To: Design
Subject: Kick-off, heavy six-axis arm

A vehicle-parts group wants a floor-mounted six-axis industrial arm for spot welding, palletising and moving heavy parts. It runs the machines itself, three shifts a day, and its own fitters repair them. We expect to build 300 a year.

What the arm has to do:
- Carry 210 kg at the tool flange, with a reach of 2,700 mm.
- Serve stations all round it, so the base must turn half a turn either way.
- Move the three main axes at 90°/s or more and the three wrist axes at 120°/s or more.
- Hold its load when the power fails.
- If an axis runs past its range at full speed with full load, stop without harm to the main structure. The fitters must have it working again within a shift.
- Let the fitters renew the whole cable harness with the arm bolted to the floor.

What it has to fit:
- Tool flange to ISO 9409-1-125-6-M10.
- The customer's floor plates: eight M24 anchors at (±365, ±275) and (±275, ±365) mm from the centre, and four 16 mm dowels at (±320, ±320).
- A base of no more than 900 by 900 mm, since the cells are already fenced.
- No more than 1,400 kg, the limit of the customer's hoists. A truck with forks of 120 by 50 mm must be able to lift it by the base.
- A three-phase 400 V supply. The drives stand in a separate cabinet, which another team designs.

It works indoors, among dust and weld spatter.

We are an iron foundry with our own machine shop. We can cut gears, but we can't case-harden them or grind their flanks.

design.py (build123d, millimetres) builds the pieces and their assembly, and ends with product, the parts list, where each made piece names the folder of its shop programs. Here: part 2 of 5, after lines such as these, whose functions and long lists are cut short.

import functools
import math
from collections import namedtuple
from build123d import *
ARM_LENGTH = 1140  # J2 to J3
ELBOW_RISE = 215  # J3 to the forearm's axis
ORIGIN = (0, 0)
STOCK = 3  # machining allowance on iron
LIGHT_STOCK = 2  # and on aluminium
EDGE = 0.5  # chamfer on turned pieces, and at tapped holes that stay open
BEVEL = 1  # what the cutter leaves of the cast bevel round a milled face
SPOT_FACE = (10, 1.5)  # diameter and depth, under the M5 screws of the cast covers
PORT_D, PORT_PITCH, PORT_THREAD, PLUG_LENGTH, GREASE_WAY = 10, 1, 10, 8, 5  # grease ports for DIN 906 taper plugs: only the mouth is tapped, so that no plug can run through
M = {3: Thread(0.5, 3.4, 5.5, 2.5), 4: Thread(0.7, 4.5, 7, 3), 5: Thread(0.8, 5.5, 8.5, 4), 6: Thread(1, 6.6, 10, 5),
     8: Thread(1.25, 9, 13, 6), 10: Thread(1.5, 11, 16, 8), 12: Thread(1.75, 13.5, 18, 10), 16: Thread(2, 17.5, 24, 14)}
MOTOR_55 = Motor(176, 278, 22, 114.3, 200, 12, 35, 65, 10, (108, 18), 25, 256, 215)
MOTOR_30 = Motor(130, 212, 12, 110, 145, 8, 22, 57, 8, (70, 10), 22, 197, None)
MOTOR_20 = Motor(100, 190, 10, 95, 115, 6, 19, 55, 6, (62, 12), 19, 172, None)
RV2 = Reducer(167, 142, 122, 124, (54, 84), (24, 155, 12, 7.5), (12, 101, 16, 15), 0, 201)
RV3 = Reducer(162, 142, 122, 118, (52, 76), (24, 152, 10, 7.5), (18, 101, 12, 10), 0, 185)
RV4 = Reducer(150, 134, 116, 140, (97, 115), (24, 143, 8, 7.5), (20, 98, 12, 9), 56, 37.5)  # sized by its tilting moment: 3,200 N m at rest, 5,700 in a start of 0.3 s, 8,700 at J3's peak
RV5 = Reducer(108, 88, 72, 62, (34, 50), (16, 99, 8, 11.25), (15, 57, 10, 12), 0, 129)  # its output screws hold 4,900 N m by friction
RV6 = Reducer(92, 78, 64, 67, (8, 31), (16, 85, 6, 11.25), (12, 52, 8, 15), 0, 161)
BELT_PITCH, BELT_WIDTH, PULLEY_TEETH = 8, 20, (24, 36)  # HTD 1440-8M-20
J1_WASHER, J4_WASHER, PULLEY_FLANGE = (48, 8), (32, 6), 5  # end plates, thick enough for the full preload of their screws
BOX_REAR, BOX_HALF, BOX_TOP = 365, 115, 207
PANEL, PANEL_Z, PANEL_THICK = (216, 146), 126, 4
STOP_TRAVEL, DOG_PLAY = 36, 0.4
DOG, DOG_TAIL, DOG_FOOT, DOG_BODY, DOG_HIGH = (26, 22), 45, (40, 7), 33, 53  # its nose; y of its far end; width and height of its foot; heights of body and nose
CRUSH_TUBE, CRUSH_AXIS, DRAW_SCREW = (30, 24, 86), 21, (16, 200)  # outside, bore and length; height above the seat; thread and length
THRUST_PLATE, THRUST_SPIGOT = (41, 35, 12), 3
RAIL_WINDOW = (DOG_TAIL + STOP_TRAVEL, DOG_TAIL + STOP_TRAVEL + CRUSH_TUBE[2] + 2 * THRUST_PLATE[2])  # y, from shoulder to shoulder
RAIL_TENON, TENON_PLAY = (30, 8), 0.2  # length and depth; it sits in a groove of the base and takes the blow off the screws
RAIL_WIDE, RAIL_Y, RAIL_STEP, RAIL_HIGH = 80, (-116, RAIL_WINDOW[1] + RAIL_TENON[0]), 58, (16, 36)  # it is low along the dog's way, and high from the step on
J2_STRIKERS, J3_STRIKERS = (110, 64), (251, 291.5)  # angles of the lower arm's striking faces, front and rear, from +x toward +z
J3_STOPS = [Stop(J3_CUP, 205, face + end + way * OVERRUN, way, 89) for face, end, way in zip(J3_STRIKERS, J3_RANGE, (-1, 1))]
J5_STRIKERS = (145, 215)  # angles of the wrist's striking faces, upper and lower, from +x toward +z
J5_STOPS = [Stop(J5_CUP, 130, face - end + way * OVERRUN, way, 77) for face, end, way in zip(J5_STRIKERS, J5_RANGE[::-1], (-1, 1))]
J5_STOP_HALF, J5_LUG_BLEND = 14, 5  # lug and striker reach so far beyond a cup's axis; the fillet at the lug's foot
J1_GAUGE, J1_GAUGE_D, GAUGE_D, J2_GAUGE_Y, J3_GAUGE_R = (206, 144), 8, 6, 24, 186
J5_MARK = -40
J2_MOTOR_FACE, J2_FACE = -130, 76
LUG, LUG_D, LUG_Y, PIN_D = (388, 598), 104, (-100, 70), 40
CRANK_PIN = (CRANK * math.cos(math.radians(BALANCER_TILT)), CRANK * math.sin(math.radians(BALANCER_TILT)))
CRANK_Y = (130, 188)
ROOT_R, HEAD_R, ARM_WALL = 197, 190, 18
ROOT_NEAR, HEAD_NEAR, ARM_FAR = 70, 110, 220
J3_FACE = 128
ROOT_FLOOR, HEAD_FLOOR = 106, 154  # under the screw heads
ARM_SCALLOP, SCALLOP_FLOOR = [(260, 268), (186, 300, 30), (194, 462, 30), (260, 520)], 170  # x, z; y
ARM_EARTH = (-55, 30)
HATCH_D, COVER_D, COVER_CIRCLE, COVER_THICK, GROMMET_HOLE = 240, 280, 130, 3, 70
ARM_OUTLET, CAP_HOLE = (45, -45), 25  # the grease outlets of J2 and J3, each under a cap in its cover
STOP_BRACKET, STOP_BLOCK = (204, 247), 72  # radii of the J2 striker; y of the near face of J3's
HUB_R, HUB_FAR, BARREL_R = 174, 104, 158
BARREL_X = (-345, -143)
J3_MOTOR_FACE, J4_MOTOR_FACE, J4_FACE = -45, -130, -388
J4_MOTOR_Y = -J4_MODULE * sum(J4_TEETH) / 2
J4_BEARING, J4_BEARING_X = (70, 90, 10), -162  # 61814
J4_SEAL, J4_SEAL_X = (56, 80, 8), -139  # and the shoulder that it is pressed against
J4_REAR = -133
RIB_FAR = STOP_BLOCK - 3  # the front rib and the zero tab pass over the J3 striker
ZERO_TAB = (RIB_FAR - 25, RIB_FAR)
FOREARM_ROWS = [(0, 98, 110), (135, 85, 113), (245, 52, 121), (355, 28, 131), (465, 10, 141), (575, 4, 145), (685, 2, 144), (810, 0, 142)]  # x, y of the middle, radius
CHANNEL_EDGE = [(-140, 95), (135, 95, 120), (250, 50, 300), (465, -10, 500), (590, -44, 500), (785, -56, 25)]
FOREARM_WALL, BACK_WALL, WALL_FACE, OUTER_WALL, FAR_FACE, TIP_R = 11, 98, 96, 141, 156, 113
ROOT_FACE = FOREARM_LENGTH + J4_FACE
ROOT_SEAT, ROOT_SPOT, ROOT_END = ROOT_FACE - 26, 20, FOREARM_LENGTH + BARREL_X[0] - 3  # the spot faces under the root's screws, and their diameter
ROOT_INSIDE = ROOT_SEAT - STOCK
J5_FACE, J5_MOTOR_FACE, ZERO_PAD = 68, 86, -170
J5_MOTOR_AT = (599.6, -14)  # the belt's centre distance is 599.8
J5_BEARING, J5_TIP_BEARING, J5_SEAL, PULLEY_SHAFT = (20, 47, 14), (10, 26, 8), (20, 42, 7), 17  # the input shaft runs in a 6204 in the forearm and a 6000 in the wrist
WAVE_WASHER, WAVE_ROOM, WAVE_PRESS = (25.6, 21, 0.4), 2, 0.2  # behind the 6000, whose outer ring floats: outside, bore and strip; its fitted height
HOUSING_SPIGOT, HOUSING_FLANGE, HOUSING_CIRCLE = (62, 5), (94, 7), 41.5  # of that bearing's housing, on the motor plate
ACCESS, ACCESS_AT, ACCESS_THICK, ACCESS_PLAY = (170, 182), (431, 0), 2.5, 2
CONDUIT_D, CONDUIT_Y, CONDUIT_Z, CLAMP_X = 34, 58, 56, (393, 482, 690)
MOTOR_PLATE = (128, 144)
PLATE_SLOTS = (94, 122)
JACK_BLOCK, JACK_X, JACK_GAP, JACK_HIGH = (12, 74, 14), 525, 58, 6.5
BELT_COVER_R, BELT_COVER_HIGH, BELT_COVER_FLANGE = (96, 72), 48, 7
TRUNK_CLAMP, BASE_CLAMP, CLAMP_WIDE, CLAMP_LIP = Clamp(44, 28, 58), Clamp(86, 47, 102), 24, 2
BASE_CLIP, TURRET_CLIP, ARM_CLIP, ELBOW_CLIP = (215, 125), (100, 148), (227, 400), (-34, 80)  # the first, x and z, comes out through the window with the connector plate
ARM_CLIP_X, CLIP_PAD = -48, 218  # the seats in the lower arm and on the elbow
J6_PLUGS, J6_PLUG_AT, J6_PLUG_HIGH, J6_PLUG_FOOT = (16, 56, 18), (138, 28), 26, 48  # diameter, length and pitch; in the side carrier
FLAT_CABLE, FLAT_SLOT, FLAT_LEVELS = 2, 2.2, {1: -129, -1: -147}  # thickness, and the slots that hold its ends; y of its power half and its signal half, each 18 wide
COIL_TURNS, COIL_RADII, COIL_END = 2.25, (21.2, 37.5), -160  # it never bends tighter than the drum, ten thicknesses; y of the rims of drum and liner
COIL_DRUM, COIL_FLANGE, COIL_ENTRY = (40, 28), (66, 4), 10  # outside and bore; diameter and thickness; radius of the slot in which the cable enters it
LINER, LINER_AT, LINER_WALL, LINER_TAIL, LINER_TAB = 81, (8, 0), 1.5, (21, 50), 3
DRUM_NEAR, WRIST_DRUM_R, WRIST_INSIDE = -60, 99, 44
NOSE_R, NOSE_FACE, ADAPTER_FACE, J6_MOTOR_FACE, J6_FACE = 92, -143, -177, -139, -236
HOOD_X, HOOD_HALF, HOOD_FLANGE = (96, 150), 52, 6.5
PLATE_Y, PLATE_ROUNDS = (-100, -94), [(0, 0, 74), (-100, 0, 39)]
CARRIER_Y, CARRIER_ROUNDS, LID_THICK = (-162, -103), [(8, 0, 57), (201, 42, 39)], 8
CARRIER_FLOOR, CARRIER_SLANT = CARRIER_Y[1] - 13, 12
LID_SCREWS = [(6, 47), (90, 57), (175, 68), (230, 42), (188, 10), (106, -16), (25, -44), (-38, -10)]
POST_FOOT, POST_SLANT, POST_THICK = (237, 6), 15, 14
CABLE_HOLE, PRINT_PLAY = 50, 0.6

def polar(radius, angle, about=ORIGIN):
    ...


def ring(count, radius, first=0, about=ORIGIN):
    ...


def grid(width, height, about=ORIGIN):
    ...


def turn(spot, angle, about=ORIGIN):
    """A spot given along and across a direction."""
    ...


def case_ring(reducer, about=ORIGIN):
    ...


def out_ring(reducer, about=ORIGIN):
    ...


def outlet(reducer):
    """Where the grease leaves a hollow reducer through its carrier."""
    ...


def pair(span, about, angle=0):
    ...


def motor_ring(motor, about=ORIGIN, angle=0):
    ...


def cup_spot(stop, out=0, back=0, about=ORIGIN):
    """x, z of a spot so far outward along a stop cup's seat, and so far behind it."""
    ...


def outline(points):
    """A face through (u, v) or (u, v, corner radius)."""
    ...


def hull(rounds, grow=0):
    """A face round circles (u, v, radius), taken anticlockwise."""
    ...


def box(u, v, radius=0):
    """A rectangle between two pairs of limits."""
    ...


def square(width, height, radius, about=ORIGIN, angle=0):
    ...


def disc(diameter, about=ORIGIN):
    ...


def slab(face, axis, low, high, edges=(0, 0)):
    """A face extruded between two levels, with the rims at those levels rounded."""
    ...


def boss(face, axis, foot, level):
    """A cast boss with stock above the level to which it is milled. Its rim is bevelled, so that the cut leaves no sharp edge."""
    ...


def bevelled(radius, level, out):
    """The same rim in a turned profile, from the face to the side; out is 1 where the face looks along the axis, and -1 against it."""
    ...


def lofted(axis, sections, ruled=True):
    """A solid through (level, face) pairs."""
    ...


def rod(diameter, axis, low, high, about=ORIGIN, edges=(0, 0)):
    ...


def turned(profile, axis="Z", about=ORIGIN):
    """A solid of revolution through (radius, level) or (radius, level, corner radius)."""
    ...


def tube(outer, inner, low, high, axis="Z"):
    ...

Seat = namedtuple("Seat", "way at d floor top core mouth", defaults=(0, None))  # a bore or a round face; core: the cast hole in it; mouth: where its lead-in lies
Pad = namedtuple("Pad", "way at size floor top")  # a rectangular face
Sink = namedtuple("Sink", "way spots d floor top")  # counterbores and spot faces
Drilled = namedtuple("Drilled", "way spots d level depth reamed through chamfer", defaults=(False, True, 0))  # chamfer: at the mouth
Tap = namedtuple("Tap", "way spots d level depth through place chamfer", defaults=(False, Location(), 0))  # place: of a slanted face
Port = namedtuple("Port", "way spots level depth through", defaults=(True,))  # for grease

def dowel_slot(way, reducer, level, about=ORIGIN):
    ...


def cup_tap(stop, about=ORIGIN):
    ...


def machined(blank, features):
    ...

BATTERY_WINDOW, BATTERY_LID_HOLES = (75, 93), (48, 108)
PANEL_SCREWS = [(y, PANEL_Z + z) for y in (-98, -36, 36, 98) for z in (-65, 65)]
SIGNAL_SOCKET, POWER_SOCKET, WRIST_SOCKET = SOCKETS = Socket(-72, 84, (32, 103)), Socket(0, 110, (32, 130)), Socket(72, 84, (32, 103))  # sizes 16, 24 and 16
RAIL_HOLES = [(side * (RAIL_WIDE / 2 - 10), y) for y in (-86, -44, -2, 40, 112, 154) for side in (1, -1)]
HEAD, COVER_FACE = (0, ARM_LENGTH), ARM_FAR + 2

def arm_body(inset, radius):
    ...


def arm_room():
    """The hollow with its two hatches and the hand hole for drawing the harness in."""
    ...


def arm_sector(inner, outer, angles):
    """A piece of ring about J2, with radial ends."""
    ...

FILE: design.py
@functools.cache
def arm_casting():
    with BuildPart() as part:
        add(arm_body(0, 16))
        add(slab(arm_sector(*STOP_BRACKET, J2_STRIKERS), "Y", 2, 96, (3, 0)))  # stop bracket, which sweeps over the cheek
        add(lofted("Y", [(y, outline([polar(r, a) for r, a in ((inner, 104), (inner, J2_STRIKERS[0] + more), (238 + more, J2_STRIKERS[0] + more), (238 + more, 104))])) for y, inner, more in ((54, 206, -0.5), (92, 186, 4))]))  # it flares into the arm
        add(slab(outline([(14, 235), (14, 244), (118, 302), (140, 302), (140, 235)]), "X", -40, -16))
        front, rear = ([(*polar(r, angle, HEAD), 3) for r in (226, 189)] for angle in J3_STRIKERS)
        add(slab(outline([(-62, 840), (-94, 924, 6), *front, *rear[::-1], (96, 916, 6), (194, 903, 6), (204, 840)]), "Y", STOP_BLOCK, 140)
            & slab(outline([(STOP_BLOCK, 980), (STOP_BLOCK, 874, 6), (140, 832), (140, 980)]), "X", -120, 220))  # J3 striker
        crank, middle = hull([(150, 0, 75), (*CRANK_PIN, 40)]), sum(CRANK_Y) / 2  # the balancer's
        add([boss(crank, "Y", middle, CRANK_Y[0]), slab(crank, "Y", middle, CRANK_Y[1] - 2, (0, 5)), boss(disc(60, CRANK_PIN), "Y", middle, CRANK_Y[1])])
        add(slab(outline([(144, 142), (163, 161, 4), (180, 130), (160, 118)]), "Y", ROOT_NEAR - 7, ROOT_NEAR + 4))  # lug behind the cheek
        add([boss(disc(COVER_D + 6, spot), "Y", ARM_FAR - 12, COVER_FACE) for spot in (ORIGIN, HEAD)])
        add([arm_room(), rod(PIN_D - 8, "Y", 120, 200, CRANK_PIN)], mode=Mode.SUBTRACT)
        add(rod(2 * (RV2.out - STOCK), "Y", 60, J2_FACE - STOCK), mode=Mode.SUBTRACT)
        add(turned([(0, 100), (RV3.body + 8, 100), (RV3.body + 6, J3_FACE - 6), (RV3.out - STOCK, J3_FACE - 6), (RV3.out - STOCK, J3_FACE - STOCK), (0, J3_FACE - STOCK)], "Y", HEAD), mode=Mode.SUBTRACT)
        add(slab(square(52, 100, 14, (92, 568)), "Y", 130, 167), mode=Mode.SUBTRACT)  # clamp recess
        add(slab(square(96, 38, 18, (64, 388)), "Y", 130, 154), mode=Mode.SUBTRACT)  # axis label recesses
        add(slab(square(88, 36, 17, (3, 898)), "Y", 60, STOP_BLOCK + 3), mode=Mode.SUBTRACT)
        add(slab(outline(ARM_SCALLOP), "Y", 100, SCALLOP_FLOOR), mode=Mode.SUBTRACT)
        add([slab(box((-2, 2), (200, 250)), "Y", 0, 5), slab(box((-2, 2), (928, 947)), "Y", 60, STOP_BLOCK + 3)], mode=Mode.SUBTRACT)  # zero grooves
    return part.part


COVER_SCREWS = ring(6, COVER_CIRCLE, 0) + ring(6, COVER_CIRCLE, 0, HEAD)
ARM_OUTLETS = [Port("+Y", [(ARM_OUTLET[0], ARM_OUTLET[1] + z)], floor + STOCK, floor + STOCK - face) for z, floor, face in ((0, ROOT_FLOOR, J2_FACE), (ARM_LENGTH, HEAD_FLOOR, J3_FACE))]
ARM_CUTS = [
    Seat("-Y", ORIGIN, 2 * RV2.out, J2_FACE, ROOT_NEAR - 1, 0, ROOT_NEAR),
    Seat("-Y", HEAD, 2 * RV3.out, J3_FACE, J3_FACE - 7, 0, J3_FACE - 6),
    Pad("-Y", (CRANK_PIN[0] + 5, CRANK_PIN[1]), (96, 150), CRANK_Y[0], CRANK_Y[0] - STOCK - 1),
    *(Seat("+Y", spot, COVER_D + 12, COVER_FACE, COVER_FACE + STOCK + 1, HATCH_D) for spot in (ORIGIN, HEAD)),
    Seat("+Y", CRANK_PIN, 64, CRANK_Y[1], CRANK_Y[1] + STOCK + 1, PIN_D - 8),
    Sink("+Y", [*out_ring(RV2), ARM_EARTH], 28, ROOT_FLOOR, ROOT_FLOOR + STOCK + 1),
    Sink("+Y", out_ring(RV3, HEAD), 22, HEAD_FLOOR, HEAD_FLOOR + STOCK + 1),
    Drilled("-Y", out_ring(RV2), M[16].clear, J2_FACE, ROOT_FLOOR - J2_FACE),
    Drilled("-Y", out_ring(RV3, HEAD), M[12].clear, J3_FACE, HEAD_FLOOR - J3_FACE),
    Drilled("-Y", [CRANK_PIN], PIN_D, CRANK_Y[0], CRANK_Y[1] - CRANK_Y[0], True),
    dowel_slot("-Y", RV2, J2_FACE),
    dowel_slot("-Y", RV3, J3_FACE, HEAD),
    *(Tap("+Y", [(x, z) for x in (20, 150)], 10, y, ARM_WALL + 5, True, chamfer=2) for z, y in ((400, 286), (740, 280))),  # for a dress pack
    Tap("+Y", COVER_SCREWS, 6, COVER_FACE, 12),
    Tap("+Y", [ARM_EARTH], 6, ROOT_FLOOR, 12),
    Tap("+X", pair(TRUNK_CLAMP.span, ARM_CLIP), 6, ARM_CLIP_X, 12),
    Drilled("+Z", [(0, J2_GAUGE_Y)], GAUGE_D, STOP_BRACKET[1], STOP_BRACKET[1] - STOP_BRACKET[0] + 1, True),
    Drilled("-Y", [(0, ARM_LENGTH - J3_GAUGE_R)], GAUGE_D, STOP_BLOCK, 10, True, False),
    *ARM_OUTLETS,
]


def make_lower_arm():
    return machined(arm_casting(), ARM_CUTS)


# ---------------------------------------------------------------- Elbow
J4_AXIS, J4_MOTOR_AT = (0, ELBOW_RISE), (J4_MOTOR_Y, ELBOW_RISE)
J3_INNER = J3_FACE - RV3.high
J3_FLANGE = J3_INNER + RV3.flange[0]
SIDE_PAD_X, SIDE_PAD_Y, TOP_PAD_X = -309, -170, -300


def elbow_rooms():
    """The J3 reducer's room and the J4 gear room."""
    pilot, body = MOTOR_55.pilot / 2 - STOCK, RV3.body
    reducer = turned([(0, -60), (pilot, -60), (pilot, J3_MOTOR_FACE + 7), (pilot + 6, J3_MOTOR_FACE + 7), (pilot + 7, J3_INNER - 4), (body - 18, J3_INNER - 4), (body + 3, J3_INNER + 1, 3), (body + 3, J3_FLANGE - 22), (body - STOCK, J3_FLANGE - 16),
                      (body - STOCK, J3_FLANGE + STOCK), (RV3.rim + 3 - STOCK, J3_FLANGE + STOCK), (RV3.rim + 3 - STOCK, 120), (0, 120)], "Y")
    front, body, ledge = BARREL_X[0], RV4.body, J4_SEAL[0] / 2 + 4 - STOCK
    bearing, seal, shoulder, mouth = J4_BEARING[1] / 2 - STOCK, J4_SEAL[1] / 2 - STOCK, J4_BEARING_X + J4_BEARING[2] - STOCK, ledge + STOCK + BEVEL
    with BuildPart() as gears:
        add(turned([(0, front - 10), (body - STOCK, front - 10), (body - STOCK, front + 28), (BARREL_R - 18, front + 40, 10), (BARREL_R - 18, -200, 20), (BARREL_R - 46, J4_BEARING_X, 12),
                    (bearing, J4_BEARING_X), (bearing, shoulder), (seal, shoulder), (seal, J4_SEAL_X - STOCK), (ledge, J4_SEAL_X - STOCK), (ledge, J4_REAR - STOCK - BEVEL), (mouth, J4_REAR), (mouth, -120), (0, -120)], "X", J4_AXIS))
        add([rod(64, "X", -212, -120, J4_MOTOR_AT, (8, 0)), rod(MOTOR_30.pilot - 2 * STOCK, "X", J4_MOTOR_FACE - 6 + STOCK, -120, J4_MOTOR_AT)])
    return [reducer, gears.part]


@functools.cache
def elbow_casting():
    front, rear = BARREL_X
    with BuildPart() as part:
        add(turned([(0, front - STOCK), *bevelled(BARREL_R, front, -1), (BARREL_R, rear - 44, 26), (BARREL_R - 46, rear, 30), (54, rear), (52, J4_REAR), (0, J4_REAR)], "X", J4_AXIS))
        add(turned([(0, -14), (146, -14, 36), (HUB_R, 42, 24), (HUB_R, HUB_FAR, 4), (0, HUB_FAR)], "Y"))
        rib = [(150, (-246, -192), -132), (50, (-260, -185), -92), (-50, (-174, -118), -34), (-138, (-104, -70), 24)]  # z, x limits, y of the near face
        add(lofted("Z", [(z, outline([(x[0], y + 14, 8), (x[1], y, 8), (x[1], RIB_FAR, 4), (x[0], RIB_FAR, 4)])) for z, x, y in rib], ruled=False)
            - slab(outline([(-280, 36), (-236, 48, 4), (-228, 160), (-280, 160)]), "Y", -150, 100))  # front rib, which stands out in a wedge under the barrel
        add(slab(outline([(-215, 150), (-150, 168), (-20, 150), (-20, 60), (-120, -20), (-215, 60)]), "Y", 30, 62))  # web between barrel and hub
        add(slab(outline([(-200, -92), (-150, -92, 20), (60, -16, 20), (60, 40), (-200, 40)]), "Z", 102, 120, (4, 4)))  # shelf over the J3 motor
        add(slab(box((-150, -70), (-62, 40), 6), "Z", 118, 136))
        add(boss(square(MOTOR_55.frame + 2, MOTOR_55.frame + 2, 21), "Y", 10, J3_MOTOR_FACE))
        add(boss(square(MOTOR_30.frame + 2, MOTOR_30.frame + 2, 12, J4_MOTOR_AT), "X", J4_MOTOR_FACE - 24, J4_MOTOR_FACE))
        add(turned([(0, -274), (33, -274, 10), (50, -172, 20), (50, -150), (0, -150)], "X", (J4_MOTOR_Y - 14, ELBOW_RISE)))  # boss round the J4 pinion
        add(boss(square(44, 88, 6, (SIDE_PAD_X, ELBOW_RISE)), "Y", -146, SIDE_PAD_Y))  # equipment pads
        add(slab(square(34, 44, 6, (TOP_PAD_X, 0)), "Z", ELBOW_RISE + 148, ELBOW_RISE + 168, (0, 3)))
        add(slab(outline([(front + 6, ELBOW_RISE + 152), (front + 6, ELBOW_RISE + 157), (TOP_PAD_X - 10, ELBOW_RISE + 166), (TOP_PAD_X - 10, ELBOW_RISE + 152)]), "Y", -14, 14))
        add(slab(box((-15, 15), (-J3_GAUGE_R - 9, 6 - HUB_R), 3), "Y", *ZERO_TAB) - slab(box((-2, 2), (-J3_GAUGE_R + 5, -HUB_R)), "Y", 0, ZERO_TAB[0] + 2))  # zero tab, with its groove
        under, behind = (functools.partial(cup_spot, stop) for stop in J3_STOPS)
        add([slab(outline([under(-45), (*under(18), 2), under(18, 70), (-120, 122)]), "Y", RIB_FAR - 9, HUB_FAR + 3),
             slab(outline([behind(-45), (*behind(18), 3), (*behind(18, 12), 8), (0, 212), (-30, 160)]), "Y", 48, HUB_FAR + 3)])  # lugs of the J3 cups
        add(slab(square(TRUNK_CLAMP.span + 20, CLAMP_WIDE, 5, ELBOW_CLIP), "Z", 150, CLIP_PAD))  # seat of the harness clamp
        add(elbow_rooms(), mode=Mode.SUBTRACT)
    return part.part


J3_GREASE = (103, 24)  # inlet
J4_VENTS = [polar(82, angle, J4_AXIS) for angle in (55, 80, 105)]
J4_GREASE, J4_GREASE_Y = (-172, ELBOW_RISE), -180
SIDE_PAD_TAPS = grid(25, 60, (SIDE_PAD_X, ELBOW_RISE))
J4_DATUM = Seat("-X", J4_AXIS, J4_SEAL[0] + 8, J4_REAR + 1, J4_SEAL_X - 1, J4_SEAL[0])  # bored with the gear's bearing seat; the motor's pilot is set out from it
ELBOW_CUTS = [
    Seat("+Y", ORIGIN, 2 * RV3.rim + 6, J3_FLANGE, HUB_FAR + 4, 2 * RV3.body - 8),
    Seat("+Y", ORIGIN, 2 * RV3.body, J3_FLANGE - 21, J3_FLANGE + 1, 2 * RV3.body - 8, J3_FLANGE),
    Pad("-Y", ORIGIN, (198, 198), J3_MOTOR_FACE, J3_MOTOR_FACE - STOCK - 1),
    Seat("-Y", ORIGIN, MOTOR_55.pilot, J3_MOTOR_FACE + 8, J3_MOTOR_FACE - 1, MOTOR_55.pilot - 8, J3_MOTOR_FACE),
    Pad("-Y", (SIDE_PAD_X, ELBOW_RISE), (58, 102), SIDE_PAD_Y, SIDE_PAD_Y - STOCK - 1),
    Seat("-Y", J4_GREASE, 22, J4_GREASE_Y, J4_GREASE_Y - 6),
    Seat("-X", J4_AXIS, 2 * BARREL_R + 6, BARREL_X[0], BARREL_X[0] - STOCK - 1, 2 * RV4.body - 8),
    Seat("-X", J4_AXIS, 2 * RV4.body, BARREL_X[0] + 35, BARREL_X[0] - 1, 2 * RV4.body - 8, BARREL_X[0]),
    Seat("-X", J4_AXIS, J4_BEARING[1], J4_BEARING_X + J4_BEARING[2], J4_BEARING_X - 1, J4_SEAL[1] - 8, J4_BEARING_X),
    Seat("-X", J4_AXIS, J4_SEAL[1], J4_SEAL_X, J4_BEARING_X + J4_BEARING[2] - 1, J4_SEAL[0] + 4, J4_BEARING_X + J4_BEARING[2]),
    J4_DATUM,
    Pad("+X", J4_MOTOR_AT, (146, 146), J4_MOTOR_FACE, J4_MOTOR_FACE + STOCK + 1),
    Seat("+X", J4_MOTOR_AT, MOTOR_30.pilot, J4_MOTOR_FACE - 6, J4_MOTOR_FACE + 1, 60, J4_MOTOR_FACE),
    Tap("+Y", case_ring(RV3), 10, J3_FLANGE, 20),
    Tap("-Y", motor_ring(MOTOR_55), 12, J3_MOTOR_FACE, 22),
    Tap("-Y", SIDE_PAD_TAPS, 8, SIDE_PAD_Y, 12, chamfer=EDGE),
    Port("-Y", [J3_GREASE], -14, J3_INNER + 10),
    Port("-Y", [J4_GREASE], J4_GREASE_Y, 30),
    Tap("+Z", pair(TRUNK_CLAMP.span, ELBOW_CLIP), 6, CLIP_PAD, 12),
    *map(cup_tap, J3_STOPS),
    Drilled("-Y", [(0, -J3_GAUGE_R)], GAUGE_D, ZERO_TAB[0], ZERO_TAB[1] - ZERO_TAB[0], True),
    Port("+X", J4_VENTS, BARREL_X[1], BARREL_X[1] - J4_BEARING_X),
    Tap("-X", case_ring(RV4, J4_AXIS), 8, BARREL_X[0], 19),
    Tap("+X", motor_ring(MOTOR_30, J4_MOTOR_AT), 8, J4_MOTOR_FACE, 15),
]


def make_elbow():
    return machined(elbow_casting(), ELBOW_CUTS)


# ---------------------------------------------------------------- Forearm
def belt_outline(grow=0):
    return hull([(0, 0, BELT_COVER_R[0]), (*J5_MOTOR_AT, BELT_COVER_R[1])], grow)


def forearm_tube(inset, last):
    rows = [(x if k else x - 3 * inset, y, r - inset) for k, (x, y, r) in enumerate(FOREARM_ROWS)]
    return lofted("X", [(x, Face(Wire.make_circle(r, Plane((y, 0, 0))))) for x, y, r in rows], ruled=False) & slab(box((-60, last), (-200, 200)), "Y", -200, OUTER_WALL)


def forearm_rooms():
    """The open channel, the belt room with its two windows, and the reducers' rooms."""
    with BuildPart() as channel:
        add(forearm_tube(FOREARM_WALL, ROOT_INSIDE))
        add(slab(box((-200, 900), (BACK_WALL, 200)), "Z", -200, 200), mode=Mode.SUBTRACT)
        add(slab(outline([*CHANNEL_EDGE, (CHANNEL_EDGE[-1][0], -200), (CHANNEL_EDGE[0][0], -200)]), "Z", -200, 200))
    with BuildPart() as belt:
        add(slab(belt_outline(-16), "Y", BACK_WALL + 13, FAR_FACE + 10, (5, 0)))
        add([rod(2 * TIP_R - 4, "Y", 100, OUTER_WALL + 4), rod(J5_BEARING[1] + 20, "Y", 100, FAR_FACE + 20)], mode=Mode.SUBTRACT)
    inner = J5_FACE + RV5.high
    tip = turned([(0, 80), (RV5.body - STOCK, 80), (RV5.body - STOCK, inner + 2 - STOCK), (15, inner + 2 - STOCK), (15, FAR_FACE + 10), (0, FAR_FACE + 10)], "Y")
    root = turned([(0, 740), (37, 740), (37, ROOT_INSIDE), (25, ROOT_FACE - 4), (25, ROOT_FACE + STOCK), (RV4.out - STOCK, ROOT_FACE + STOCK), (RV4.out - STOCK, ROOT_FACE + 5), (RV4.body + 5, ROOT_FACE + 5), (RV4.rim + 3, ROOT_FACE + 14, 4), (RV4.rim + 3, 890), (0, 890)], "X")
    windows = [slab(face, "Y", 80, 120) for face in (square(120, 72, 20, (ACCESS_AT[0], -22)), square(HOUSING_FLANGE[0] + 14, HOUSING_FLANGE[0] + 6, 48, J5_MOTOR_AT))]
    return channel.part, [belt.part, tip, root, *windows]


def j5_stop_lug():
    """It carries both cups, and stands clear of the cutter that faces the reducer's seat."""
    upper, lower = (functools.partial(cup_spot, stop) for stop in J5_STOPS)
    with BuildPart() as part:
        add(slab(outline([upper(-2 * J5_STOP_HALF), (*upper(J5_STOP_HALF), 3), (*lower(J5_STOP_HALF), 3), lower(-2 * J5_STOP_HALF)]), "Y", J5_STOPS[0].y - J5_STOP_HALF, BACK_WALL, (3, 0)))
        add(slab(box((RV5.body, 160), (-50, 50)), "Y", BACK_WALL, BACK_WALL + 4))  # its foot, in the back wall
        fillet(part.faces().filter_by(Plane.XZ).filter_by_position(Axis.Y, BACK_WALL - 0.1, BACK_WALL + 0.1)[0].inner_wires()[0].edges(), J5_LUG_BLEND)
        add(rod(2 * TIP_R + 8, "Y", 0, WALL_FACE - STOCK), mode=Mode.SUBTRACT)
    return part.part


@functools.cache
def forearm_casting():
    channel, rooms = forearm_rooms()
    with BuildPart() as part:
        add(forearm_tube(0, ROOT_INSIDE + 10))
        add(turned([(0, ROOT_FACE - 49), (139, ROOT_FACE - 49), (BARREL_R, ROOT_FACE, 20), (BARREL_R, ROOT_END, 2), (0, ROOT_END)], "X"))
        add(boss(belt_outline(2), "Y", BACK_WALL + 4, FAR_FACE))
        add(channel, mode=Mode.SUBTRACT)
        add(turned([(0, WALL_FACE - STOCK), *bevelled(TIP_R, WALL_FACE, -1), (TIP_R, OUTER_WALL + 1, 12), (TIP_R - 12, FAR_FACE - 4, 4), (0, FAR_FACE - 4)], "Y"))
        add(boss(box((ROOT_FACE - 29, ROOT_END - 2), (-50, 50), 5), "Y", -149, ZERO_PAD) + slab(box((ROOT_FACE - 29, ROOT_FACE + 9), (-50, 50), 5), "Y", -155, -132))  # zero pad
        add(boss(box((342, 702), (-90, 90), 14), "Y", BACK_WALL + 4, WALL_FACE))  # seat of the access plate and the motor plate
        add(boss(square(70, 30, 10, POST_FOOT, POST_SLANT), "Y", BACK_WALL + 4, WALL_FACE))
        add(j5_stop_lug())
        add(rooms, mode=Mode.SUBTRACT)
        add([slab(square(30, 5, 2, polar(128, J5_MARK), J5_MARK), "Y", 90, BACK_WALL + 2), slab(box((ROOT_END - 32, ROOT_END), (28, 32)), "Y", ZERO_PAD - 5, ZERO_PAD + 2)], mode=Mode.SUBTRACT)  # zero grooves
    return part.part


J5_INNER = J5_FACE + RV5.high
ROOT_BOLTS = [spot for spot in out_ring(RV4) if spot[0] < 80]  # the back wall covers the other four
ACCESS_SCREWS = grid(140, 162, ACCESS_AT)
CLAMP_SCREWS = [(x, CONDUIT_Z + 28) for x in CLAMP_X]

JACK_SCREWS = [(JACK_X, J5_MOTOR_AT[1] + z) for z in (-12, 12)]
POST_FOOT_SCREWS = [turn((along, -3), POST_SLANT, POST_FOOT) for along in (-6, 24)]
J5_GREASE = (0, J5_INNER)  # inlet, on top of the tip
J5_BEARING_Y = J5_INNER + 2
GUIDE_SCREWS = [(-62, z) for z in (-18, 18)]
BELT_SCREWS = [*(polar(BELT_COVER_R[0] - 7, a) for a in (90, 150, 210, 270)), *(polar(BELT_COVER_R[1] - 7, a, J5_MOTOR_AT) for a in (88, 0, -91)),
               *((J5_MOTOR_AT[0] * k / 3, J5_MOTOR_AT[1] * k / 3 + side * (BELT_COVER_R[0] - 7 - (BELT_COVER_R[0] - BELT_COVER_R[1]) * k / 3)) for k in (1, 2) for side in (1, -1))]
FOREARM_CUTS = [
    Seat("-Y", ORIGIN, 2 * TIP_R + 4, WALL_FACE, WALL_FACE - STOCK - 1, 2 * RV5.body - 8),
    Seat("-Y", ORIGIN, 2 * RV5.body, J5_BEARING_Y, WALL_FACE - 1, 28, WALL_FACE),
    Seat("-Y", ORIGIN, J5_BEARING[1], J5_BEARING_Y + J5_BEARING[2], J5_BEARING_Y - 1, 28, J5_BEARING_Y),
    Pad("-Y", (522, 0), (368, 188), WALL_FACE, WALL_FACE - STOCK - 1),
    Pad("-Y", ACCESS_AT, (ACCESS[0] + ACCESS_PLAY, ACCESS[1] + ACCESS_PLAY), WALL_FACE + ACCESS_THICK, WALL_FACE - 1),
    Pad("-Y", (ROOT_FACE + 4, 0), (88, 116), ZERO_PAD, ZERO_PAD - STOCK - 1),
    Pad("-Y", POST_FOOT, (88, 60), WALL_FACE, WALL_FACE - STOCK - 1),
    Pad("+Y", (290, 0), (800, 212), FAR_FACE, FAR_FACE + STOCK + 1),
    Seat("+Y", ORIGIN, J5_SEAL[1], FAR_FACE - J5_SEAL[2], FAR_FACE + 1, 28, FAR_FACE),
    Seat("+Y", ORIGIN, J5_SEAL[1] - 5, J5_BEARING_Y + J5_BEARING[2] - 2, FAR_FACE - J5_SEAL[2] + 1, 28),
    Seat("+X", ORIGIN, 2 * RV4.out, ROOT_FACE, ROOT_FACE + 6, 48, ROOT_FACE + 5),
    Drilled("+X", ROOT_BOLTS, M[12].clear, ROOT_FACE, ROOT_FACE - ROOT_INSIDE),
    Sink("-X", ROOT_BOLTS, ROOT_SPOT, ROOT_SEAT, ROOT_INSIDE - 1),
    dowel_slot("+X", RV4, ROOT_FACE),
    Tap("-Y", case_ring(RV5), 8, WALL_FACE, 16),
    Tap("-Y", ACCESS_SCREWS, 6, WALL_FACE + ACCESS_THICK, 11),
    Tap("-Y", CLAMP_SCREWS[:2], 5, WALL_FACE + ACCESS_THICK, 10),
    Tap("-Y", CLAMP_SCREWS[2:], 5, WALL_FACE, 12),
    Tap("-Y", JACK_SCREWS, 5, WALL_FACE, 15, True),
    Tap("-Y", POST_FOOT_SCREWS, 6, WALL_FACE, 15, True),
    Tap("-Y", grid(*PLATE_SLOTS, J5_MOTOR_AT), 8, WALL_FACE, 15),
    Tap("-X", GUIDE_SCREWS, 6, ROOT_INSIDE, 12),
    Tap("+Y", BELT_SCREWS, 5, FAR_FACE, 10),
    Port("+Z", [J5_GREASE], TIP_R, TIP_R - RV5.body + 6, False),
    Port("-X", [outlet(RV4)], ROOT_INSIDE, ROOT_FACE - ROOT_INSIDE),
    Tap("-Y", [(ROOT_END - 26, z) for z in (-22, 0, 22)], 6, ZERO_PAD, 8, chamfer=EDGE),
    *map(cup_tap, J5_STOPS),
]


def make_forearm():
    return machined(forearm_casting(), FOREARM_CUTS)


# ---------------------------------------------------------------- Wrist housing
def wrist_room():
    """The room of the J6 motor, open to the front, the rear and the near side."""
    with BuildPart() as part:
        add(rod(2 * WRIST_DRUM_R - 24, "Y", DRUM_NEAR + 12, WRIST_INSIDE, edges=(5, 5)))
        add(rod(126, "X", NOSE_FACE - 10, 50) & slab(box((-200, 200), (-100, WRIST_INSIDE + 0.5)), "Z", -100, 100))
        add(slab(square(92, 96, 14, (-1, 0)), "X", 40, HOOD_X[0] + 10))
        add(rod(134, "Y", PLATE_Y[0], -30))
    return part.part


@functools.cache
def wrist_casting():
    with BuildPart() as part:
        add(turned([(0, NOSE_FACE - STOCK), *bevelled(NOSE_R, NOSE_FACE, -1), (NOSE_R, NOSE_FACE + 20, 30), (80, -60), (0, -60)], "X"))
        upper, lower = ([polar(WRIST_DRUM_R - 10, angle), (*polar(J5_STOPS[0].radius + J5_STOP_HALF, angle), 3)] for angle in J5_STRIKERS)
        add(slab(outline([*upper, (NOSE_FACE + 8, 40), (NOSE_FACE + 8, -40), *lower[::-1]]), "Y", 20, J5_STOPS[0].y + J5_STOP_HALF, (0, 2)))  # J5 striker
        add(rod(2 * TIP_R + 6, "Y", J5_FACE - 2, 120), mode=Mode.SUBTRACT)
        add(turned([(0, DRUM_NEAR), (WRIST_DRUM_R, DRUM_NEAR, 5), (WRIST_DRUM_R, J5_FACE - 2, 3), (RV5.out + 10, J5_FACE - 2), (RV5.out + 9, J5_FACE + 4 + STOCK), (RV5.out - STOCK, J5_FACE + 4 + STOCK), (RV5.out - STOCK, J5_FACE + STOCK), (0, J5_FACE + STOCK)], "Y"))
        add(boss(hull(PLATE_ROUNDS, 0.5), "Y", -50, PLATE_Y[1]))
        add(boss(square(2 * HOOD_HALF + 6, 144, 12), "X", 55, HOOD_X[0]))
        add(slab(square(20, 36, 5, (-122, 0)) - box((-140, -124), (-1.5, 1.5)), "Z", 80, NOSE_R + 2))  # zero pad of J6, with its notch
        add(slab(outline([turn(p, J5_MARK) for p in ((94, -10), (104, -10), (104, -2), (101, 0), (104, 2), (104, 10), (94, 10))]), "Y", J5_FACE - 30, J5_FACE - 6))  # zero tab of J5, with its notch
        add([rod(20, "Y", DRUM_NEAR - 12, -30, (-90, z)) for z in (-58, 58)])
        add(wrist_room(), mode=Mode.SUBTRACT)
    return part.part


PLATE_SCREWS = [(-126, 0), (-96, 28), (-96, -28)]
HOOD_SCREWS = grid(64, 124)
SCREW_FLOOR = WRIST_INSIDE + 9
ADAPTER_PILOT = 140
J5_TIP_FLOOR = J5_FACE - J5_TIP_BEARING[2] - WAVE_ROOM
J5_OUTLET, J5_OUTLET_R = (-6, 58), 34  # x, y on top of the drum; its way runs between two screws to the reducer's output face
WRIST_CUTS = [
    Seat("-X", ORIGIN, 2 * NOSE_R + 6, NOSE_FACE, NOSE_FACE - STOCK - 1, 100),
    Seat("-X", ORIGIN, ADAPTER_PILOT, J6_MOTOR_FACE + 1, NOSE_FACE - 1, 80, NOSE_FACE),
    Pad("-Y", (-32, 0), (226, 164), PLATE_Y[1], PLATE_Y[1] - STOCK - 1),
    Sink("-Y", out_ring(RV5), 17, SCREW_FLOOR, WRIST_INSIDE - 6),
    Seat("+Y", ORIGIN, 2 * RV5.out + 26, J5_FACE + 4, J5_FACE + 5 + STOCK, 2 * RV5.out - 8),
    Seat("+Y", ORIGIN, 2 * RV5.out, J5_FACE, J5_FACE + 5, 0, J5_FACE + 4),
    Seat("+Y", ORIGIN, J5_TIP_BEARING[1], J5_TIP_FLOOR, J5_FACE + 1, 0, J5_FACE),
    Pad("+X", ORIGIN, (150, 158), HOOD_X[0], HOOD_X[0] + STOCK + 1),
    Drilled("+Y", out_ring(RV5), M[10].clear, J5_FACE, J5_FACE - SCREW_FLOOR),
    Port("+Z", [J5_OUTLET], WRIST_DRUM_R, 13, False),
    Drilled("+Z", [J5_OUTLET], GREASE_WAY, WRIST_DRUM_R - 13, WRIST_DRUM_R - 13 - J5_OUTLET_R + 4, False, False),
    Drilled("+Y", [(J5_OUTLET[0], J5_OUTLET_R)], GREASE_WAY - 1, J5_FACE, J5_FACE - J5_OUTLET[1], False, False),
    dowel_slot("+Y", RV5, J5_FACE),
    Tap("-X", case_ring(RV6), 6, NOSE_FACE, 15),
    Tap("-Y", PLATE_SCREWS, 6, PLATE_Y[1], 12),
    Tap("+X", HOOD_SCREWS, 5, HOOD_X[0], 12),
    Tap("-Y", [(-90, z) for z in (-58, 58)], 6, DRUM_NEAR - 12, 8),
    Tap("-Y", [(-38, z) for z in (-85, 85)], 6, DRUM_NEAR, 6),
]


def make_wrist_housing():
    return machined(wrist_casting(), WRIST_CUTS)


# ---------------------------------------------------------------- Aluminium covers
def belt_cover_room():
    return lofted("Y", [(FAR_FACE - 4, belt_outline(-18)), (FAR_FACE + BELT_COVER_HIGH - 5, belt_outline(-19.5))])


@functools.cache
def belt_cover_casting():
    top, flange = FAR_FACE + BELT_COVER_HIGH, FAR_FACE + BELT_COVER_FLANGE
    with BuildPart() as part:
        add(lofted("Y", [(flange - 1, belt_outline(-13.4)), (top, belt_outline(-14.6))]))
        fillet(part.edges().group_by(Axis.Y)[-1], 8)
        add(lofted("Y", [(FAR_FACE - LIGHT_STOCK, belt_outline()), (flange, belt_outline(-0.4))]))
        fillet(part.faces().filter_by(Plane.XZ).filter_by_position(Axis.Y, flange - 0.1, flange + 0.1)[0].inner_wires()[0].edges(), 2)
        with BuildPart(mode=Mode.SUBTRACT) as room:
            add(belt_cover_room())
            fillet(room.edges().group_by(Axis.Y)[-1], 4)
    return part.part


def screw_seats(way, spots, face, flange):
    """The spot faces and the holes of a cast cover's screws."""
    grip = flange - SPOT_FACE[1]
    return [Sink(way, spots, SPOT_FACE[0], face + grip, face + flange + 1), Drilled(way, spots, M[5].clear, face + grip, grip)]


BELT_COVER_CUTS = [Pad("-Y", (290, 0), (800, 212), FAR_FACE, FAR_FACE - LIGHT_STOCK - 1), *screw_seats("+Y", BELT_SCREWS, FAR_FACE, BELT_COVER_FLANGE)]


def make_belt_cover():
    return machined(belt_cover_casting(), BELT_COVER_CUTS)


@functools.cache
def hood_casting():
    """The hood over the J6 motor's encoder."""
    low, high = HOOD_X
    with BuildPart() as part:
        add(lofted("X", [(low + 5, square(2 * HOOD_HALF + 2, 2 * HOOD_HALF + 2, 14)), (high, square(2 * HOOD_HALF - 2, 2 * HOOD_HALF - 2, 12))]))
        fillet(part.edges().group_by(Axis.X)[-1], 8)
        add(lofted("X", [(low - LIGHT_STOCK, square(2 * HOOD_HALF + 5, 142, 12)), (low + HOOD_FLANGE, square(2 * HOOD_HALF + 4.4, 141.4, 11.7))]))
        with BuildPart(mode=Mode.SUBTRACT) as room:
            add(lofted("X", [(low - 4, square(2 * HOOD_HALF - 8, 2 * HOOD_HALF - 8, 9)), (high - 5, square(2 * HOOD_HALF - 12, 2 * HOOD_HALF - 12, 7))]))
            fillet(room.edges().group_by(Axis.X)[-1], 4)
    return part.part


HOOD_CUTS = [Pad("-X", ORIGIN, (124, 158), HOOD_X[0], HOOD_X[0] - LIGHT_STOCK - 1), *screw_seats("+X", HOOD_SCREWS, HOOD_X[0], HOOD_FLANGE)]


def make_motor_hood():
    return machined(hood_casting(), HOOD_CUTS)


def carrier_room():
    near, far = CARRIER_Y
    with BuildPart() as part:
        add(lofted("Y", [(near - 4, hull(CARRIER_ROUNDS, -5)), (CARRIER_FLOOR, hull(CARRIER_ROUNDS, -6))]))
        add([rod(15, "Y", near - 5, far, spot) for spot in LID_SCREWS], mode=Mode.SUBTRACT)
        add([rod(LINER + 2, "Y", near - 4, CARRIER_FLOOR, LINER_AT), rod(CABLE_HOLE, "Y", far - 20, far + 5), rod(CONDUIT_D + 1, "Y", far - 20, far + 5, CARRIER_ROUNDS[1][:2])])
    return part.part


@functools.cache
def carrier_casting():
    """The side carrier: it stands on the forearm's wall and leads the J6 cables to the J5 axis."""
    near, far = CARRIER_Y
    post = lambda along, width: square(width, POST_THICK, 3, turn((along, 12.5), POST_SLANT, POST_FOOT), POST_SLANT)
    with BuildPart() as part:
        add(lofted("Y", [(near - LIGHT_STOCK, hull(CARRIER_ROUNDS)), (far - 7, hull(CARRIER_ROUNDS, 3))]))
        add(turned([(0, far - 16), (57, far - 16), (60, far - 6, 2), (71, far - 6, 1.5), (71, far), (0, far)], "Y"))  # collar
        add(lofted("Y", [(far - 10, post(-44, 54)), (WALL_FACE - 4, post(0, 60))]))
        add(slab(square(68, 36, 6, turn((0, 4), POST_SLANT, POST_FOOT), POST_SLANT), "Y", WALL_FACE - 8, WALL_FACE + LIGHT_STOCK))
        add(carrier_room(), mode=Mode.SUBTRACT)
    return part.part


J6_PLUG_SCREWS = pair(J6_PLUG_FOOT, J6_PLUG_AT, CARRIER_SLANT + 90)
LINER_SCREWS = pair(22, (60, 0), 90)
CARRIER_CUTS = [Pad("-Y", (92, 10), (316, 162), CARRIER_Y[0], CARRIER_Y[0] - LIGHT_STOCK - 1), Pad("+Y", POST_FOOT, (88, 70), WALL_FACE, WALL_FACE + LIGHT_STOCK + 1),
                Drilled("+Y", POST_FOOT_SCREWS, M[6].clear, WALL_FACE, 8), Tap("-Y", LID_SCREWS, 4, CARRIER_Y[0], 10), Tap("-Y", J6_PLUG_SCREWS, 4, CARRIER_FLOOR, 6, True),
                Tap("-Y", LINER_SCREWS, 4, CARRIER_FLOOR, CARRIER_Y[1] - CARRIER_FLOOR, True),
                Drilled("+Y", [polar(66, angle) for angle in range(90, 271, 45)], M[4].clear, CARRIER_Y[1], 6)]


def make_side_carrier():
    return machined(carrier_casting(), CARRIER_CUTS)


LID_EDGE = 5
LID_CUTS = [Sink("+Z", LID_SCREWS, 8, LID_THICK - 4.2, LID_THICK + 1), Drilled("+Z", LID_SCREWS, M[4].clear, LID_THICK, LID_THICK)]


def make_carrier_lid():
    return machined(slab(hull(CARRIER_ROUNDS), "Z", 0, LID_THICK, (0, LID_EDGE)), LID_CUTS)


# ---------------------------------------------------------------- Laser-cut plates, each lying on z = 0
def plate(face, thick, holes=(), windows=()):
    """holes: (spots, diameter)."""
    with BuildPart() as part:
        with BuildSketch():
            add(face)
            add([*windows, *(disc(d, spot) for spots, d in holes for spot in spots)], mode=Mode.SUBTRACT)
        extrude(amount=thick)
    return part.part


def shifted(spots, origin):
    return [(u - origin[0], v - origin[1]) for u, v in spots]


BOARD, BOARD_HOLES, SPACER_HIGH = (70, 88), (60, 78), 10
BOARD_THICK, BOARD_CORNER, BOARD_PLUG = 1.6, 3, (14, 38)
CELLS_AT, HOLDER_PEGS = [(-19, y) for y in (-24, 0)], (10.4, 27.4)
SOCKET_WIDE, SOCKET_DEEP = 33, 16
BRACKET_SCREWS = grid(72, 28, (0, 111))  # between the sockets
BATTERY_LID, BATTERY_LID_THICK = (88, 120), 2


def connector_plate_blank():
    windows = [square(SOCKET_WIDE + 2, socket.length + 2, 3, (socket.y, 0)) for socket in SOCKETS]
    return plate(square(*PANEL, 6), PANEL_THICK, [(shifted(PANEL_SCREWS, (0, PANEL_Z)), M[6].clear), (shifted(BRACKET_SCREWS, (0, PANEL_Z)), M[5].clear)], windows)


SOCKET_SCREWS = [hole for socket in SOCKETS for hole in grid(*socket.holes, (socket.y, 0))]
CONNECTOR_PLATE_CUTS = [Tap("+Z", SOCKET_SCREWS, 4, PANEL_THICK, PANEL_THICK, True)]


def make_connector_plate():
    return machined(connector_plate_blank(), CONNECTOR_PLATE_CUTS)


def make_battery_lid():
    """It comes off with the board, so that the cells are changed with the plugs in place."""
    return plate(square(*BATTERY_LID, 8), BATTERY_LID_THICK, [(grid(*BATTERY_LID_HOLES), M[4].clear), (grid(*BOARD_HOLES), M[3].clear)])


def make_arm_cover():
    return plate(disc(COVER_D), COVER_THICK, [(ring(6, COVER_CIRCLE), M[6].clear), ([ORIGIN], GROMMET_HOLE), ([(ARM_OUTLET[0], -ARM_OUTLET[1])], CAP_HOLE)])


def make_access_plate():
    return plate(square(*ACCESS, 10), ACCESS_THICK, [(shifted(ACCESS_SCREWS, ACCESS_AT), M[6].clear), (shifted(CLAMP_SCREWS[:2], ACCESS_AT), M[5].clear)])


WRIST_PLATE_THICK, DRUM_SCREWS = PLATE_Y[1] - PLATE_Y[0], ring(3, 27)
WRIST_PLATE_CUTS = [Tap("+Z", DRUM_SCREWS, 4, WRIST_PLATE_THICK, WRIST_PLATE_THICK, True)]


def wrist_plate_blank():
    return plate(hull(PLATE_ROUNDS), WRIST_PLATE_THICK, [(PLATE_SCREWS, M[6].clear), ([ORIGIN], COIL_DRUM[0] + PRINT_PLAY)])


def make_wrist_plate():
    return machined(wrist_plate_blank(), WRIST_PLATE_CUTS)


CABLE_PLATE_HOLES, CABLE_PLATE_THICK, CABLE_PLATE_Z = grid(12, 13, (11, 20)), 5, 46


def make_cable_plate():
    return plate(outline([(-4, 0, 3), (46, 0, 3), (46, 134, 3), (28, 134, 3), (-4, 94, 3)]), CABLE_PLATE_THICK, [(CABLE_PLATE_HOLES, M[5].clear)])


MOTOR_PLATE_THICK = WALL_FACE - J5_MOTOR_FACE
HOUSING_SCREWS = ring(4, HOUSING_CIRCLE)
MOTOR_PLATE_CUTS = [Seat("+Z", ORIGIN, MOTOR_20.pilot, HOUSING_SPIGOT[1] + 0.5, MOTOR_PLATE_THICK + 1, HOUSING_SPIGOT[0] - 4, MOTOR_PLATE_THICK),
                    Seat("+Z", ORIGIN, HOUSING_SPIGOT[0], -1, HOUSING_SPIGOT[1] + 1.5, HOUSING_SPIGOT[0] - 4, HOUSING_SPIGOT[1] + 0.5),
                    Tap("+Z", motor_ring(MOTOR_20), 6, MOTOR_PLATE_THICK, MOTOR_PLATE_THICK, True), Tap("-Z", HOUSING_SCREWS, 5, 0, HOUSING_SPIGOT[1] + 0.5, True)]


def motor_plate_blank():
    slots = [hull([(u - 4, v, M[8].clear / 2), (u + 4, v, M[8].clear / 2)]) for u, v in grid(*PLATE_SLOTS)]
    return plate(square(*MOTOR_PLATE, 8), MOTOR_PLATE_THICK, [([ORIGIN], HOUSING_SPIGOT[0] - 2)], slots)


def make_motor_plate():
    return machined(motor_plate_blank(), MOTOR_PLATE_CUTS)


def pulley_radius(teeth):
    return teeth * BELT_PITCH / math.tau - 0.686  # HTD 8M: the pitch line lies 0.686 outside the teeth


def make_small_pulley_flange():
    return plate(disc(2 * pulley_radius(PULLEY_TEETH[0]) + 8), PULLEY_FLANGE, [([ORIGIN], M[6].clear)])


def make_large_pulley_flange():
    return plate(disc(2 * pulley_radius(PULLEY_TEETH[1]) + 8), PULLEY_FLANGE, [([ORIGIN], M[6].clear)])


def make_j1_end_washer():
    return plate(disc(J1_WASHER[0]), J1_WASHER[1], [([ORIGIN], M[10].clear)])


def make_j4_end_washer():
    return plate(disc(J4_WASHER[0]), J4_WASHER[1], [([ORIGIN], M[8].clear)])


# ---------------------------------------------------------------- Bent strips: the first leg lies on z = 0 and runs along +x; legs are measured on the middle of the sheet
Strip = namedtuple("Strip", "thick width legs bends holes corner notches", defaults=((),))  # holes: leg, along it, across, diameter; corner: chamfer at the free end; notches: limits across, and where they end on the second leg
CLAMP = Strip(2, 16, (17, 55, 35.4, 34), (90, -90, -90), [(0, 7, 0, M[5].clear)], 2)
CABLE_POST = Strip(5, 54, (32, 80), (90,), [*((0, 9, y, M[6].clear) for y in (-14, 14)), *((1, along, 12, M[5].clear) for along in (57, 71))], 6)
CABLE_GUIDE = Strip(4, 62, (32, 84), (90,), [(0, 10, y, M[6].clear) for y in (-18, 18)], 18)
BRACKET_THICK, BRACKET_TOP, NOTCH_CORNER = 6, 135, 5
CLAMP_BRACKET = Strip(BRACKET_THICK, 124, (BRACKET_TOP - BASE_CLIP[1] + BASE_CLAMP.half + BRACKET_THICK / 2, 163), (90,), [], 6, [(limits, 60) for limits in ((-70, -53), (-19, 19), (53, 70))])  # two tabs pass between the sockets


def strip_corners(strip):
    """Start and heading of each leg, in x and z."""
    spot, heading, legs = (0, strip.thick / 2), 0, []
    for length, bend in zip(strip.legs, (*strip.bends, 0)):
        legs.append((spot, heading))
        spot, heading = polar(length, heading, spot), heading + bend
    return legs, spot


def bent(strip):
    (legs, end), t = strip_corners(strip), strip.thick
    sides = []
    for side in (1, -1):
        corners = [(*turn((-side * t / 2 * math.tan(math.radians(bend / 2)), side * t / 2), legs[k][1], legs[k + 1][0]), t if side * bend > 0 else 2 * t) for k, bend in enumerate(strip.bends)]
        sides.append([(0, t / 2 + side * t / 2), *corners, turn((0, side * t / 2), legs[-1][1], end)])
    with BuildPart() as part:
        add(slab(outline(sides[0] + sides[1][::-1]), "Y", -strip.width / 2, strip.width / 2))
        chamfer([part.edges().sort_by_distance((end[0], y, end[1]))[0] for y in (-strip.width / 2, strip.width / 2)], strip.corner)
        for leg, along, y, d in strip.holes:
            (x, z), normal = polar(along, legs[leg][1], legs[leg][0]), polar(1, legs[leg][1] + 90)
            with Locations(Plane((x, y, z), z_dir=(normal[0], 0, normal[1]))):
                Cylinder(d / 2, t + 1, mode=Mode.SUBTRACT)
        for limits, along in strip.notches:
            add(slab(box(limits, (-10, along + t / 2), NOTCH_CORNER), "X", -1, strip.legs[0] + t), mode=Mode.SUBTRACT)
    return part.part


def make_conduit_clamp():
    return bent(CLAMP)


CABLE_POST_CUTS = [Tap("+X", [(-u, CABLE_PLATE_Z + v) for u, v in CABLE_PLATE_HOLES], 5, CABLE_POST.legs[0] + CABLE_POST.thick / 2, CABLE_POST.thick, True)]


def make_cable_post():
    return machined(bent(CABLE_POST), CABLE_POST_CUTS)


def make_cable_guide():
    return bent(CABLE_GUIDE)


CLAMP_BRACKET_CUTS = [Tap("-Z", [(BRACKET_TOP - z, y) for y, z in BRACKET_SCREWS], 5, 0, BRACKET_THICK, True),
                      Tap("-X", pair(BASE_CLAMP.span, (0, BOX_REAR - BASE_CLIP[0])), 6, CLAMP_BRACKET.legs[0] - BRACKET_THICK / 2, BRACKET_THICK, True)]


def make_clamp_bracket():
    return machined(bent(CLAMP_BRACKET), CLAMP_BRACKET_CUTS)


# ---------------------------------------------------------------- Printed guides of J6's flat cable; z points away from the wrist
COIL_ENTRY_AT = (COIL_ENTRY - COIL_RADII[0], 0)
COIL_LIP = (220, 250)  # between these angles of the slot its outer lip is cut back, so that it ends 2 thick


def make_cable_drum():
    """z = 0 on the inside of the wrist plate. The cable slides into its slot from the open end, and its plugs pass the bore."""
    (outside, bore), (flange, thick), high = COIL_DRUM, COIL_FLANGE, PLATE_Y[1] - COIL_END
    with BuildPart() as part:
        add(turned([(bore / 2, -thick, 1), (flange / 2, -thick), (flange / 2, 0), (outside / 2, 0), (outside / 2, high, 1), (bore / 2, high, 1)]))
        with BuildSketch(Plane.XY.offset(PLATE_Y[1] - CARRIER_FLOOR)):
            with BuildLine():
                entry = CenterArc(COIL_ENTRY_AT, COIL_ENTRY, 180, 120)
            SlotArc(entry, FLAT_SLOT)
            add(outline([polar(radius, angle, COIL_ENTRY_AT) for radius, angles in ((COIL_ENTRY, COIL_LIP), (2 * COIL_ENTRY, COIL_LIP[::-1])) for angle in angles]))
        extrude(amount=high, mode=Mode.SUBTRACT)
        add([rod(M[4].clear, "Z", -thick, 0, spot) for spot in DRUM_SCREWS], mode=Mode.SUBTRACT)
    return part.part


def make_cable_liner():
    """z = 0 on the side carrier's floor. It keeps the coil off the casting, and its tail holds the cable's outer end."""
    r, high, lane = LINER / 2, CARRIER_FLOOR - COIL_END, (COIL_RADII[1] - FLAT_SLOT / 2, COIL_RADII[1] + FLAT_SLOT / 2)
    with BuildPart() as part:
        add([slab(disc(LINER) + box((0, LINER_TAIL[1]), (r - 7, r)), "Z", 0, high), slab(box((20, 59), (-18, 18), 5), "Z", 0, LINER_TAB)])
        add(slab(disc(LINER - 2 * LINER_WALL) + box((0, LINER_TAIL[1]), lane) + box((0, LINER_TAIL[0]), (r - 8, lane[1])), "Z", LINER_WALL, high), mode=Mode.SUBTRACT)
        add([rod(COIL_DRUM[0] + 5, "Z", 0, LINER_WALL, shifted([ORIGIN], LINER_AT)[0]), *(rod(M[4].clear, "Z", 0, LINER_TAB, spot) for spot in shifted(LINER_SCREWS, LINER_AT))], mode=Mode.SUBTRACT)
    return part.part


# ---------------------------------------------------------------- Milled blocks; the J1 stop's lie about the dog's nose, with z = 0 on the rail's seat
BLOCK_CORNER, RAIL_CORNER, SLOT_CORNER, RAIL_SCREW_SEAT = 2, 12, 6.5, 5
RAIL_CUTS = [Sink("+Z", RAIL_HOLES, 14, RAIL_SCREW_SEAT, RAIL_HIGH[1] + 1), Drilled("+Z", RAIL_HOLES, M[8].clear, RAIL_SCREW_SEAT, RAIL_SCREW_SEAT)]
HEAD_WAY = CRUSH_AXIS - M[DRAW_SCREW[0]].head / 2 - 1  # floor of the slot that the draw screw's head passes


def rail_outline(start=RAIL_Y[0]):
    return box((-RAIL_WIDE / 2, RAIL_WIDE / 2), (start, RAIL_Y[1]), RAIL_CORNER)


def rail_slot(width, start=RAIL_Y[0] + 6, end=RAIL_WINDOW[0] + 20):
    return box((-(width + DOG_PLAY) / 2, (width + DOG_PLAY) / 2), (start, end), SLOT_CORNER)


def rail_window():
    """The room of the crush tube and its folds; its corners are relieved, so that the thrust plates lie flat on the shoulders."""
    half, (near, far), r = THRUST_PLATE[0] / 2 + 1, (RAIL_WINDOW[0] - 0.1, RAIL_WINDOW[1] + 0.1), SLOT_CORNER
    with BuildSketch() as sketch:
        add([box((-half, half), (near, far)), *(hull([(-half, y, r), (half, y, r)]) for y in (near + r, far - r))])
    return sketch.face()


def make_stop_rail():
    low, high = RAIL_HIGH
    with BuildPart() as part:
        add([slab(rail_outline(), "Z", 0, high), slab(rail_outline(RAIL_WINDOW[1]), "Z", -RAIL_TENON[1], 0)])
        add(slab(box((-RAIL_WIDE, RAIL_WIDE), (RAIL_Y[0], RAIL_STEP)), "Z", low, high), mode=Mode.SUBTRACT)
        add([slab(rail_window(), "Z", -RAIL_TENON[1], high), slab(rail_slot(DOG[0]), "Z", 0, high), slab(rail_slot(DOG_FOOT[0] + 1), "Z", 0, DOG_FOOT[1] + DOG_PLAY / 2),
             slab(rail_slot(DOG[0], RAIL_WINDOW[1] - 20, RAIL_Y[1] + 20), "Z", HEAD_WAY, high)], mode=Mode.SUBTRACT)
    return machined(part.part, RAIL_CUTS)


DOG_CUTS = [Tap("+Y", [(0, CRUSH_AXIS)], DRAW_SCREW[0], DOG_TAIL, 30)]
DOG_STEPS = [(DOG_FOOT[0], DOG_TAIL, DOG_FOOT[1]), (DOG[0], DOG_TAIL, DOG_BODY), (DOG[0], DOG[1] / 2, DOG_HIGH)]  # foot, body and nose: width, far end, top


def dog_outline(width, end):
    return box((-width / 2, width / 2), (-DOG[1] / 2, end), BLOCK_CORNER)


def make_stop_dog():
    with BuildPart() as part:
        add([slab(dog_outline(width, end), "Z", 0, top) for width, end, top in DOG_STEPS])
    return machined(part.part, DOG_CUTS)


THRUST_AXIS = (0, CRUSH_AXIS - (THRUST_PLATE[1] + 1) / 2)  # the plate stands 0.5 above the seat
THRUST_SPIGOT_D = CRUSH_TUBE[1] - DOG_PLAY
THRUST_CUTS = [Drilled("+Z", [THRUST_AXIS], M[DRAW_SCREW[0]].clear, THRUST_PLATE[2] + THRUST_SPIGOT, THRUST_PLATE[2] + THRUST_SPIGOT)]


def make_thrust_plate():
    """Its spigot centres the crush tube."""
    with BuildPart() as part:
        add([slab(square(*THRUST_PLATE[:2], BLOCK_CORNER), "Z", 0, THRUST_PLATE[2]), rod(THRUST_SPIGOT_D, "Z", 0, THRUST_PLATE[2] + THRUST_SPIGOT, THRUST_AXIS)])
    return machined(part.part, THRUST_CUTS)


def make_crush_tube():
    """Sawn from annealed precision tube."""
    return tube(*CRUSH_TUBE[:2], 0, CRUSH_TUBE[2])


JACK_CUTS = [Drilled("+Z", shifted(JACK_SCREWS, (JACK_X, J5_MOTOR_AT[1])), M[5].clear, JACK_BLOCK[2], JACK_BLOCK[2]),
             Tap("-X", [(y, JACK_HIGH) for y in (-JACK_GAP / 2, JACK_GAP / 2)], 6, -JACK_BLOCK[0] / 2, JACK_BLOCK[0], True)]


def make_jack_block():
    return machined(slab(square(*JACK_BLOCK[:2], BLOCK_CORNER), "Z", 0, JACK_BLOCK[2]), JACK_CUTS)


# ---------------------------------------------------------------- Turned pieces, about z: the outside and the bore as steps (diameter, z from, z to), rising in z
Round = namedtuple("Round", "outside bore")
RELIEF = (2, 0.3)  # width and depth, at a ground shoulder
